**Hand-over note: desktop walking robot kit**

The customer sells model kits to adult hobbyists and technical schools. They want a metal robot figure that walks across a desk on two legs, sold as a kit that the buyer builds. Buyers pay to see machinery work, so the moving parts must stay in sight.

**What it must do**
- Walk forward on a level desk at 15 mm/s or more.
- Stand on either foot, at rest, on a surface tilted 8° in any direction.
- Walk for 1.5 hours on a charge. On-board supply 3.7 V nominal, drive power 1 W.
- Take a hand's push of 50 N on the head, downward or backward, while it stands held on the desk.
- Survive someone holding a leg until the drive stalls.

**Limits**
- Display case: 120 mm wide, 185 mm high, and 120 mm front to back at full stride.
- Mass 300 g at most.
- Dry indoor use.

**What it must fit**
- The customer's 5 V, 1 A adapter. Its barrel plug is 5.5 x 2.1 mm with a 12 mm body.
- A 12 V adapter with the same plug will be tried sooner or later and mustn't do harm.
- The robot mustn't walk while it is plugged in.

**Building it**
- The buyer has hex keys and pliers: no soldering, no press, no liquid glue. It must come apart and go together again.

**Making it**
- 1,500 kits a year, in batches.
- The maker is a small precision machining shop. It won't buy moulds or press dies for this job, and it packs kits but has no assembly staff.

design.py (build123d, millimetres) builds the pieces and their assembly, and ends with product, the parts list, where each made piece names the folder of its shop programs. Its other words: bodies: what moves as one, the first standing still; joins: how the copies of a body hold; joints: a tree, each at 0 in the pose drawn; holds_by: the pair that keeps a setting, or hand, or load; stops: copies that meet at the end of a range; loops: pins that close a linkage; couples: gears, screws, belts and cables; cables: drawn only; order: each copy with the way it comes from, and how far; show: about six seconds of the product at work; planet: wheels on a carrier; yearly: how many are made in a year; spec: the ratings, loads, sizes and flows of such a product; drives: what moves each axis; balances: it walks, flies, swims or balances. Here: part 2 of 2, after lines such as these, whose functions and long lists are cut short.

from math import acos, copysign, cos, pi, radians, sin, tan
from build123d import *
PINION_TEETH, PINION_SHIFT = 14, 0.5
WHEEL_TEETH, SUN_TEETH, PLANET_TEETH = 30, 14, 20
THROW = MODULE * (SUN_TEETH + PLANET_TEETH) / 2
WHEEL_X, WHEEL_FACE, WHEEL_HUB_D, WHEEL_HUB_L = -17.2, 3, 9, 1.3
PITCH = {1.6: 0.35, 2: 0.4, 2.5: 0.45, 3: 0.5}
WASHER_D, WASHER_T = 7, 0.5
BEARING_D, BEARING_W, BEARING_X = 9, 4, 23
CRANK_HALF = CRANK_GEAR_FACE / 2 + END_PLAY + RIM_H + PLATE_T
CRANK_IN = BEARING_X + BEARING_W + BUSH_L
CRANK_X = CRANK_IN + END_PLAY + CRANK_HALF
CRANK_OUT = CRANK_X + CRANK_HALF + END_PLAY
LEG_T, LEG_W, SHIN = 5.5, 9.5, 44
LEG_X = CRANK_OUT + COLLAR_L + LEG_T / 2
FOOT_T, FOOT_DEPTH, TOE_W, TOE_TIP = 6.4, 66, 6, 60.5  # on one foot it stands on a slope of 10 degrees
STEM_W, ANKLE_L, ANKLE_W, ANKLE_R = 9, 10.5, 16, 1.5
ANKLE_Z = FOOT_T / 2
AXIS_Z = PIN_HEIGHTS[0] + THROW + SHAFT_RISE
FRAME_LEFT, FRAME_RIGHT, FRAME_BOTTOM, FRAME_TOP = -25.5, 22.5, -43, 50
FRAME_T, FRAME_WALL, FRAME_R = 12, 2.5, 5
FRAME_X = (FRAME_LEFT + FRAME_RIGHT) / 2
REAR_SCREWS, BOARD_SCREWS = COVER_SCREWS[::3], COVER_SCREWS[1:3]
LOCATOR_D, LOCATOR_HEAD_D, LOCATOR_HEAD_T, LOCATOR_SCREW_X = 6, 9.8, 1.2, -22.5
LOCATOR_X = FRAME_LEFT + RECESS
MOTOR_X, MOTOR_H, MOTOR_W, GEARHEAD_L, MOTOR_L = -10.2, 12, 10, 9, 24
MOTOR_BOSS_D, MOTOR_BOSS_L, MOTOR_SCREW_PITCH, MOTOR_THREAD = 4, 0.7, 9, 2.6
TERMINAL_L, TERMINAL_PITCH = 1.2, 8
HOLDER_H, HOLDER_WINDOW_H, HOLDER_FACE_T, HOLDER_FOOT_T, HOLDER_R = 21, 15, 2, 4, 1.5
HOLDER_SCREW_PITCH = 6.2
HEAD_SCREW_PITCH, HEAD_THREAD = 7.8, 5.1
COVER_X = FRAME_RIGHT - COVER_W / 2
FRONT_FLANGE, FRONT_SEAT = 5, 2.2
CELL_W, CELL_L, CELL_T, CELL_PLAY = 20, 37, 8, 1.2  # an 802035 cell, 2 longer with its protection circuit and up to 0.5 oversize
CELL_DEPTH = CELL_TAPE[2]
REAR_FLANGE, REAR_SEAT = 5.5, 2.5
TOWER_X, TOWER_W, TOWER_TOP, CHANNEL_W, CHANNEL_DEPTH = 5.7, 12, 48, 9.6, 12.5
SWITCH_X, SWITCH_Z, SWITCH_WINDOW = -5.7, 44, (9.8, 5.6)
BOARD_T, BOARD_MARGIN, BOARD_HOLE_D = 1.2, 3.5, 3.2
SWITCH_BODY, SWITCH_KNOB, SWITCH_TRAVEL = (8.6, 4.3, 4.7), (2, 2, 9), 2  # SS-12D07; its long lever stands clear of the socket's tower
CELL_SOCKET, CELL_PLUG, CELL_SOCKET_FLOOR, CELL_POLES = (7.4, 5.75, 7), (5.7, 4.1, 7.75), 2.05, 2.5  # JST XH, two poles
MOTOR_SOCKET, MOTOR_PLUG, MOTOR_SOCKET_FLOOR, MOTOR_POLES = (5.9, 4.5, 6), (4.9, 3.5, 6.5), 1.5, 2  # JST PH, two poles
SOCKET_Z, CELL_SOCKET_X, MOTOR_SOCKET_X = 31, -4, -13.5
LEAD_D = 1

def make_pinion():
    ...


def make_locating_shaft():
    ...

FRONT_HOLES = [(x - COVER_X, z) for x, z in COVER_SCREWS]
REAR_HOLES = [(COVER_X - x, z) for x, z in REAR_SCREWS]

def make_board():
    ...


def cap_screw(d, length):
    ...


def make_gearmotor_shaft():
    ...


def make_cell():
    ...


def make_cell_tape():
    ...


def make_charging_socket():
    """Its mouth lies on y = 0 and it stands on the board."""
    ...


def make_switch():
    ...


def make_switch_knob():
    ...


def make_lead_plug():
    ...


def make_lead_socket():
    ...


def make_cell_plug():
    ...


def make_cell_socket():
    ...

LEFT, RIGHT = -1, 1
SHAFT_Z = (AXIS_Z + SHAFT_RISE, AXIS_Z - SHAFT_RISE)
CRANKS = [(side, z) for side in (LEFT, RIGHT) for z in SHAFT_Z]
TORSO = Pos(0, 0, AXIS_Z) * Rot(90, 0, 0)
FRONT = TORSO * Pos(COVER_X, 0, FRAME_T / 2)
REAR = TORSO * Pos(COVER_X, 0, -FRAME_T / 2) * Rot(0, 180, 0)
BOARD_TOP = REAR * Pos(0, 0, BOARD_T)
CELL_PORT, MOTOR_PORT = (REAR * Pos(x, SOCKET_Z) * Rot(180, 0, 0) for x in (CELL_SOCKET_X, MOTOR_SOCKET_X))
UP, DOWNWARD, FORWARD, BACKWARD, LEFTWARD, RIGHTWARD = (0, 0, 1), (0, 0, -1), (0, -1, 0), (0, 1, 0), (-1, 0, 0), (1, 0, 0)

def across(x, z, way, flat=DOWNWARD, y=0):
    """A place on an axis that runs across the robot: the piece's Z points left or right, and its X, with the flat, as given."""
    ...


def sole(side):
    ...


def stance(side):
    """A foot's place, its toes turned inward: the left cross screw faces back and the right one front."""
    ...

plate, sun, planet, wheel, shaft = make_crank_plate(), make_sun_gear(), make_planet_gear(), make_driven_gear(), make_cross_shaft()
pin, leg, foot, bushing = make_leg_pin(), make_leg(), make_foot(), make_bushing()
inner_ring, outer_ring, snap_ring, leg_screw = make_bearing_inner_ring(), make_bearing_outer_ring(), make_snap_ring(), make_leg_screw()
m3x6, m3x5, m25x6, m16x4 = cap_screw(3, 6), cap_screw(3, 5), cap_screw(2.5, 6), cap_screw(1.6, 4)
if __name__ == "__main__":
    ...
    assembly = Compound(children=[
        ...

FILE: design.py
        across(MOTOR_X, AXIS_Z, LEFT) * make_gearmotor_shaft(),  # Gearmotor shaft-1
        across(WHEEL_X, AXIS_Z, RIGHT) * make_pinion(),  # Pinion-1
        across(LOCATOR_X, AXIS_Z, RIGHT) * make_locating_shaft(),  # Locating shaft-1
        *[across(0, z, RIGHT, BACKWARD) * shaft for z in SHAFT_Z],  # Cross shaft
        *[across(WHEEL_X, z, LEFT, BACKWARD) * wheel for z in SHAFT_Z],  # Driven gear
        *[across(s * BEARING_X, z, s) * outer_ring for s, z in CRANKS],  # Bearing outer ring
        *[across(s * BEARING_X, z, s) * inner_ring for s, z in CRANKS],  # Bearing inner ring
        *[across(s * (BEARING_X + BEARING_W), z, s) * bushing for s, z in CRANKS],  # Bushing
        *[across(s * CRANK_X, z, -s, BACKWARD) * sun for s, z in CRANKS],  # Sun gear
        *[across(s * CRANK_X, z + s * THROW, -s) * planet for s, z in CRANKS],  # Planet gear
        *[across(s * (CRANK_X - CRANK_HALF), z + s * THROW / 2, s) * plate for s, z in CRANKS],  # Crank plate
        *[across(s * (CRANK_X + CRANK_HALF), z + s * THROW / 2, -s) * plate for s, z in CRANKS],  # Crank plate
        *[across(s * CRANK_OUT, z + s * THROW, s) * pin for s, z in CRANKS],  # Leg pin
        *[across(s * CRANK_OUT, z, s, BACKWARD) * snap_ring for s, z in CRANKS],  # Snap ring
        *[across(s * CRANK_IN, z + s * THROW, -s) * snap_ring for s, z in CRANKS],  # Snap ring
        *[across(s * LEG_X, sole(s), s) * leg for s in (LEFT, RIGHT)],  # Leg
        *[stance(s) * foot for s in (LEFT, RIGHT)],  # Foot
        *[across(s * (LEG_X + LEG_T / 2), z + s * THROW, s) * leg_screw for s, z in CRANKS],  # Leg screw
        *[stance(s) * Pos(-ANKLE_L / 2, 0, ANKLE_Z) * Rot(0, -90, 0) * m3x6 for s in (LEFT, RIGHT)],  # Foot screw
        *[stance(s) * Pos(0, ANKLE_W / 2, ANKLE_Z) * Rot(-90, 0, 0) * m3x5 for s in (LEFT, RIGHT)],  # Cross screw
        *[FRONT * Pos(x, y, FRONT_SEAT) * m3x6 for x, y in FRONT_HOLES],  # Front screw
        *[REAR * Pos(x, y, REAR_SEAT) * m3x6 for x, y in REAR_HOLES],  # Rear screw
        *[BOARD_TOP * Pos(COVER_X - x, z) * m3x6 for x, z in BOARD_SCREWS],  # Board screw
        *[across(FRAME_RIGHT, AXIS_Z, RIGHT, y=s * HOLDER_SCREW_PITCH / 2) * m3x6 for s in (-1, 1)],  # Holder screw
        *[TORSO * Pos(FRAME_X + s * HEAD_SCREW_PITCH / 2, FRAME_TOP - FRAME_WALL) * Rot(90, 0, 0) * m25x6 for s in (-1, 1)],  # Head screw
        *[across(MOTOR_X - HOLDER_FACE_T, AXIS_Z + s * MOTOR_SCREW_PITCH / 2, LEFT) * m16x4 for s in (-1, 1)],  # Motor screw
        TORSO * Pos(LOCATOR_SCREW_X, 0, -FRAME_T / 2) * Rot(180, 0, 0) * cap_screw(2, 12),  # Locating screw-1
        REAR * make_board(),  # Board-1
        BOARD_TOP * Pos(TOWER_X, TOWER_TOP) * make_charging_socket(),  # Charging socket-1
        BOARD_TOP * Pos(SWITCH_X, SWITCH_Z) * make_switch(),  # Switch-1
        BOARD_TOP * Pos(SWITCH_X + SWITCH_TRAVEL / 2, SWITCH_Z) * make_switch_knob(),  # Switch knob-1
        MOTOR_PORT * make_lead_socket(),  # Lead socket-1
        MOTOR_PORT * Pos(0, 0, MOTOR_SOCKET_FLOOR) * make_lead_plug(),  # Lead plug-1
        CELL_PORT * make_cell_socket(),  # Cell socket-1
        CELL_PORT * Pos(0, 0, CELL_SOCKET_FLOOR) * make_cell_plug(),  # Cell plug-1
        FRONT * Pos(0, 0, CELL_DEPTH) * make_cell_tape(),  # Cell tape-1
        FRONT * Pos(0, 0, CELL_DEPTH) * make_cell(),  # Cell-1
    ])

COPPER, BLUE, RED, STEEL = "#c4835a anodised aluminium", "#1493ad anodised aluminium", "#c0202a anodised aluminium", "stainless steel"
ALUMINIUM, STAINLESS, HARDENED = "aluminium 6061-T6", "stainless steel 303", "stainless steel 17-4 PH, age-hardened"
MOTOR = "N20 gear motor 3.7 V 1 W, 1:150, 0.25 A rated, 1.6 A stalled"
BEARING = "ball bearing 684ZZ 4 x 9 x 4"
SWITCH = "slide switch SS-12D07 with detent and 9 mm lever, 12 V 0.1 A"


def made(name, material, finish, **more):
    return {name: {"folder": name.lower().replace(" ", "_"), "material": material, "finish": finish, **more}}


def copies(name, *numbers):
    return [f"{name}-{n}" for n in numbers]


def lead(colour, *points):
    return {"d": LEAD_D, "finish": f"{colour} plastic", "through": [["torso", [x, y, AXIS_Z + z], list(way)] for x, y, z, way in points]}


CRANK_NAMES = ["left upper crank", "left lower crank", "right upper crank", "right lower crank"]
STRIDE, SHAFTS = CRANK_NAMES[0], ["upper shaft", "lower shaft"]
SHAFT_TURNS = (SUN_TEETH + PLANET_TEETH) / SUN_TEETH  # for one turn of the cranks, as the planets can't turn
MOTOR_TURNS = WHEEL_TEETH / PINION_TEETH  # for one turn of the cross shafts
MOTOR_RATED, MOTOR_STALLED, MOTOR_RPM, EFFICIENCY = 0.025, 0.12, 94, 0.8  # N m, and rpm unloaded, at the gearmotor's shaft on 3.7 V
REDUCTION = SHAFT_TURNS * MOTOR_TURNS
PEAK = round(MOTOR_STALLED * REDUCTION * EFFICIENCY, 2)
CELL_PLUG_Y, MOTOR_PLUG_Y = FRAME_T / 2 - CELL_SOCKET_FLOOR - CELL_PLUG[2], FRAME_T / 2 - MOTOR_SOCKET_FLOOR - MOTOR_PLUG[2]
CELL_Y, TERMINAL_X = -FRAME_T / 2 - CELL_DEPTH - CELL_T / 2, MOTOR_X + MOTOR_L + TERMINAL_L / 2
MOTOR_LEAD_Y, LEAD_BEND = -7.2, 3.5


def cell_lead(colour, side):
    """One bend from the cell to its plug: too short to reach a gear or the cover's rim."""
    pole, bend = COVER_X - CELL_SOCKET_X + side * CELL_POLES / 2, 2 * LEAD_BEND
    return lead(colour, (pole, CELL_Y, CELL_L / 2, UP), (pole, CELL_Y, SOCKET_Z - bend, UP), (pole, CELL_Y + bend, SOCKET_Z, BACKWARD), (pole, CELL_PLUG_Y, SOCKET_Z, BACKWARD))


def motor_lead(colour, side):
    """From a terminal, over the front of the holder and the upper shaft, to the plug."""
    pole, z, y = COVER_X - MOTOR_SOCKET_X + side * MOTOR_POLES / 2, -side * TERMINAL_PITCH / 2, MOTOR_LEAD_Y
    return lead(colour, (TERMINAL_X, -0.8, z, FORWARD), (TERMINAL_X, y + LEAD_BEND, z, FORWARD), (TERMINAL_X, y, z + LEAD_BEND, UP), (pole, y, z + 3 * LEAD_BEND, UP),
                (pole, y, SOCKET_Z - LEAD_BEND, UP), (pole, y + LEAD_BEND, SOCKET_Z, BACKWARD), (pole, MOTOR_PLUG_Y, SOCKET_Z, BACKWARD))


def hinge(name, on, x, z, **more):
    return {"name": name, "type": "hinge", "on": on, "moves": name, "at": [x, 0, z], "axis": RIGHTWARD, **more}


def put(names, way, travel):
    return {"put": names, "from": way, "travel": travel}


def crank_steps(side, n):
    """A crank is built and clipped on its own pin: hubs oiled, the four dots in line, the sun's flat to the back and the pin's toward the foot."""
    out, inward, name = [side, 0, 0], [-side, 0, 0], f"{CRANK_NAMES[n - 1]} set"
    return [
        put([f"Bushing-{n}"], out, 20),
        {"group": name, "steps": [
            {"put": [f"Leg pin-{n}"]},
            put([f"Crank plate-{n + 4}"], inward, 15),
            put([f"Planet gear-{n}"], inward, 15),
            put([f"Sun gear-{n}"], inward, 15),
            put([f"Crank plate-{n}"], inward, 15),
            put([f"Snap ring-{n + 4}"], UP, 8)]},
        put([f"@{name}"], out, 20),
        put([f"Snap ring-{n}"], FORWARD, 12),
    ]


def side_steps(side, name, upper, lower):
    """With this side uppermost the cranks stay as they are put on; the leg goes on last and comes off by two screws."""
    out, n = [side, 0, 0], lower // 2
    return [
        *crank_steps(side, upper),
        *crank_steps(side, lower),
        {"group": name, "steps": [
            {"put": [f"Foot-{n}"]},
            put([f"Leg-{n}"], UP, 12),
            put([f"Foot screw-{n}"], out, 10),
            put([f"Cross screw-{n}"], [0, -side, 0], 10)]},
        put([f"@{name}"], out, 70),
        put(copies("Leg screw", upper, lower), out, 10),
    ]


product = {
    "name": "Metal walking robot kit",
    "yearly": 1500,
    "pieces": {
        **made("Frame", ALUMINIUM, COPPER),
        **made("Faceted cover", ALUMINIUM, COPPER),
        **made("Vented cover", ALUMINIUM, COPPER),
        **made("Head", ALUMINIUM, COPPER),
        **made("Motor holder", ALUMINIUM, COPPER),
        **made("Leg", ALUMINIUM, COPPER),
        **made("Foot", ALUMINIUM, COPPER),
        **made("Crank plate", ALUMINIUM, COPPER),
        **made("Sun gear", ALUMINIUM, BLUE),
        **made("Planet gear", ALUMINIUM, BLUE),
        **made("Driven gear", ALUMINIUM, BLUE),
        **made("Pinion", ALUMINIUM, RED),
        **made("Cross shaft", HARDENED, STEEL),
        **made("Leg pin", HARDENED, STEEL),
        **made("Locating shaft", STAINLESS, STEEL),
        **made("Bushing", STAINLESS, STEEL),
        **made("Board", "FR4", "green"),
        "Gearmotor": {"bought": MOTOR, "finish": "zinc steel", "material": "steel", "grams": 9.5, "threads": [
            {"male": False, "d": 1.6, "pitch": PITCH[1.6], "from": [s * MOTOR_SCREW_PITCH / 2, 0, 0], "to": [s * MOTOR_SCREW_PITCH / 2, 0, -MOTOR_THREAD]} for s in (-1, 1)]},
        "Gearmotor shaft": {"bought": MOTOR, "finish": STEEL, "material": "steel", "grams": 0.7},
        "Bearing outer ring": {"bought": BEARING, "finish": STEEL, "material": "steel", "grams": 0.8},
        "Bearing inner ring": {"bought": BEARING, "finish": STEEL, "material": "steel", "grams": 0.2},
        "Snap ring": {"bought": "DIN6799 3.2", "finish": STEEL},
        "Leg screw": {"bought": "socket cap screw M3x6 with captive washer, ISO 10644", "finish": STEEL, "material": "stainless steel", "grams": 0.8, "threads": [
            {"male": True, "d": 3, "pitch": PITCH[3], "from": [0, 0, 0], "to": [0, 0, WASHER_T - 6]}]},
        **{name: {"bought": "ISO4762 M3x6", "finish": STEEL} for name in ("Foot screw", "Front screw", "Rear screw", "Board screw", "Holder screw")},
        "Cross screw": {"bought": "ISO4762 M3x5", "finish": STEEL},
        "Head screw": {"bought": "ISO4762 M2.5x6", "finish": STEEL},
        "Motor screw": {"bought": "ISO4762 M1.6x4", "finish": STEEL},
        "Locating screw": {"bought": "ISO4762 M2x12", "finish": STEEL},
        "Charging socket": {"bought": "DC-005 barrel socket 5.5 x 2.1, 5 V 1 A", "finish": "black plastic", "material": "PBT", "grams": 1.5},
        "Switch": {"bought": SWITCH, "finish": "black plastic", "material": "PA6", "grams": 0.4},
        "Switch knob": {"bought": SWITCH, "finish": "white plastic", "material": "PA6", "grams": 0.05},
        "Lead socket": {"bought": "JST B2B-PH-K socket, 2 poles, 2 A", "finish": "white plastic", "material": "PA6", "grams": 0.15},
        "Lead plug": {"bought": "JST PHR-2 keyed plug, 2 poles, 2 A", "finish": "white plastic", "material": "PA6", "grams": 0.1},
        "Cell socket": {"bought": "JST B2B-XH-A socket, 2 poles, 3 A", "finish": "white plastic", "material": "PA6", "grams": 0.25},
        "Cell plug": {"bought": "JST XHP-2 keyed plug, 2 poles, 3 A", "finish": "white plastic", "material": "PA6", "grams": 0.15},
        "Cell": {"bought": "lithium polymer cell 802035, 3.7 V 500 mAh, sleeved, with protection circuit", "finish": "#1e88e5 plastic", "grams": 11},
        "Cell tape": {"bought": "double-sided foam tape 15 x 21 x 2", "finish": "black foam", "material": "foam", "grams": 0.1},
    },
    "bodies": {
        "torso": ["Frame-1"],
        "motor shaft": ["Gearmotor shaft-1", "Pinion-1"],
        # The bushings are loose spacers and may lag behind their shafts
        **{name: [f"Cross shaft-{n}", f"Driven gear-{n}", *[c for part in ("Bearing inner ring", "Bushing", "Sun gear", "Snap ring") for c in copies(part, n, n + 2)]]
           for n, name in enumerate(SHAFTS, 1)},
        **{name: copies("Crank plate", n, n + 4) for n, name in enumerate(CRANK_NAMES, 1)},
        "left leg": ["Leg-1", "Foot-1", "Foot screw-1", "Cross screw-1", *copies("Snap ring", 5, 6), *[c for part in ("Leg pin", "Planet gear", "Leg screw") for c in copies(part, 1, 2)]],
        "right leg": ["Leg-2", "Foot-2", "Foot screw-2", "Cross screw-2", *copies("Snap ring", 7, 8), *[c for part in ("Leg pin", "Planet gear", "Leg screw") for c in copies(part, 3, 4)]],
        "knob": ["Switch knob-1"],
    },
    "joins": [
        *[[part, "Board-1", "solder"] for part in ("Charging socket-1", "Switch-1", "Lead socket-1", "Cell socket-1")],
        *[[f"{name} plug-1", f"{name} socket-1", "press"] for name in ("Lead", "Cell")],  # friction locks that are pulled apart by hand
        *[["Cell tape-1", part, "glue"] for part in ("Motor holder-1", "Cell-1")],
    ],
    "joints": [
        *[hinge(name, "torso", side * CRANK_X, z) for name, (side, z) in zip(CRANK_NAMES, CRANKS)],
        *[hinge(name, "torso", 0, z) for name, z in zip(SHAFTS, SHAFT_Z)],
        hinge("motor shaft", "torso", MOTOR_X, AXIS_Z),
        hinge("left leg", CRANK_NAMES[0], -CRANK_X, SHAFT_Z[0] - THROW),
        hinge("right leg", CRANK_NAMES[2], CRANK_X, SHAFT_Z[0] + THROW),
        # Off is toward the socket's tower, so the finger that stops the robot comes from the open side.
        {"name": "power", "type": "slide", "on": "torso", "moves": "knob", "at": [COVER_X - SWITCH_X, FRAME_T / 2 + BOARD_T + SWITCH_BODY[2], AXIS_Z + SWITCH_Z],
         "axis": RIGHTWARD, "range": [0, SWITCH_TRAVEL], "holds_by": ["Switch knob-1", "Switch-1"]},
    ],
    "stops": [{"joint": "power", "at": at, "between": ["Switch knob-1", "Switch-1"]} for at in (0, SWITCH_TRAVEL)],
    "loops": [
        {"between": ["left leg", CRANK_NAMES[1]], "at": [-CRANK_X, 0, SHAFT_Z[1] - THROW], "axis": RIGHTWARD},
        {"between": ["right leg", CRANK_NAMES[3]], "at": [CRANK_X, 0, SHAFT_Z[1] + THROW], "axis": RIGHTWARD},
    ],
    # The ratios are counted from the left upper crank; the power goes the other way, from the motor through both shafts to all four cranks
    "couples": [
        {"follows": SHAFTS[0], "drive": STRIDE, "ratio": SHAFT_TURNS, "between": ["Sun gear-1", "Planet gear-1"], "planet": True},
        {"follows": "motor shaft", "drive": SHAFTS[0], "ratio": -MOTOR_TURNS, "between": ["Pinion-1", "Driven gear-1"]},
        {"follows": SHAFTS[1], "drive": "motor shaft", "ratio": -1 / MOTOR_TURNS, "between": ["Driven gear-2", "Pinion-1"]},
        {"follows": CRANK_NAMES[2], "drive": SHAFTS[0], "ratio": 1 / SHAFT_TURNS, "between": ["Planet gear-3", "Sun gear-3"], "planet": True},
        # A planet turns backward on its crank, and its leg with it. The lower suns drive their planets too, which takes the legs over dead
        # centre; here the lower cranks follow the loops
        *[{"follows": leg, "drive": SHAFTS[0], "ratio": -1 / SHAFT_TURNS, "between": [f"Planet gear-{n}", f"Sun gear-{n}"], "planet": True}
          for leg, n in (("left leg", 1), ("right leg", 3))],
    ],
    # Lifting the robot over the standing foot takes 0.045 N m at the cranks, and friction about 0.01 more.
    # The peak is the motor's own, should the board's limiter fail.
    "drives": [{"joint": STRIDE, "by": ["Gearmotor-1", "Gearmotor shaft-1"], "rated": round(MOTOR_RATED * REDUCTION * EFFICIENCY, 2),
                "peak": PEAK, "speed": round(MOTOR_RPM * 6 / REDUCTION), "brake": False}],
    "balances": True,
    # Supply: one rail, 3.7 V from the cell, by the cell's lead to socket BT1; the motor takes 0.25 A at its rated load and, unlimited, up to 1.6 A stalled. The
    # slide switch is the only stop: it turns off the 4 A transistor that feeds the motor by socket J2 and the motor's lead. The switch returns through
    # the barrel socket's break contact, so the motor is off while a plug is in. Walking peaks at 0.21 A, and a limiter on the
    # board holds the motor to 0.25 A; should that fail, a resettable fuse, 0.25 A held and 0.5 A
    # tripped, saves a motor that drags or stalls (0.7 A even hot and on a low cell). Charging: 5 V, 0.3 A for about two hours, from the barrel
    # socket J1 through a fuse, a diode against reversal, a cut-off that opens at 6 V and bears 24, and the charger U1, with a red and a blue lamp.
    # The only sensor is the charger's thermistor, on the board. No brake or encoder; no lead crosses a joint.
    "cables": [route(colour, side) for route in (cell_lead, motor_lead) for colour, side in (("red", -1), ("black", 1))],
    "order": [
        {"put": ["Frame-1"]},
        put(["Head-1"], UP, 10),
        put(copies("Head screw", 1, 2), DOWNWARD, 10),
        *[put([f"Bearing outer ring-{n}", f"Bearing inner ring-{n}"], [side, 0, 0], 10) for n, (side, _) in enumerate(CRANKS, 1)],
        {"group": "drive", "steps": [
            {"put": ["Motor holder-1"]},
            put(["Gearmotor-1", "Gearmotor shaft-1"], BACKWARD, 20),
            put(copies("Motor screw", 1, 2), LEFTWARD, 15),
            put(["Pinion-1"], LEFTWARD, 15)]},
        put(["@drive"], FORWARD, 25),
        put(["Locating shaft-1"], LEFTWARD, 12),  # centres the motor before its holder is screwed fast
        put(copies("Holder screw", 1, 2), RIGHTWARD, 10),
        put(["Locating screw-1"], BACKWARD, 15),
        # One hand holds a driven gear in mesh, its dots in line with the pinion and its flat to the back, while the other passes its shaft through.
        {"put": ["Driven gear-1"], "path": [[0, 0, 2.5], [0, -30, 0]]},
        put(["Cross shaft-1"], RIGHTWARD, 75),
        {"put": ["Driven gear-2"], "path": [[0, 0, -2], [0, -30, 0]]},
        put(["Cross shaft-2"], RIGHTWARD, 75),
        *side_steps(LEFT, "left leg set", 1, 2),
        *side_steps(RIGHT, "right leg set", 3, 4),
        {"group": "circuit", "steps": [
            {"put": ["Board-1"]},
            put(["Charging socket-1"], BACKWARD, 10),
            put(["Switch-1", "Switch knob-1"], BACKWARD, 10),
            put(["Lead socket-1", "Cell socket-1"], FORWARD, 10)]},
        put(["@circuit"], BACKWARD, 30),
        put(copies("Board screw", 1, 2), BACKWARD, 12),
        put(["Vented cover-1"], BACKWARD, 30),
        put(copies("Rear screw", 1, 2), BACKWARD, 20),
        put(["Lead plug-1"], FORWARD, 20),
        put(["Cell tape-1"], FORWARD, 10),
        put(["Cell-1"], FORWARD, 10),
        put(["Cell plug-1"], FORWARD, 6),
        put(["Faceted cover-1"], FORWARD, 30),
        put(copies("Front screw", 1, 2, 3, 4), FORWARD, 20),
    ],
    "show": [
        {"move": {"power": SWITCH_TRAVEL}, "seconds": 0.3},
        {"move": {STRIDE: 720}, "seconds": 6.7, "steady": True},
    ],
    "spec": {"grams": 270, "size": [None, FOOT_DEPTH, None], "volts": 3.7, "watts": 1, "run_hours": 1.5,
             "loads": [{"on": "Head-1", "newtons": 50, "way": way} for way in (DOWNWARD, BACKWARD)] + [{"joint": STRIDE, "newton_metres": PEAK}]},  # a hand; a stall
}
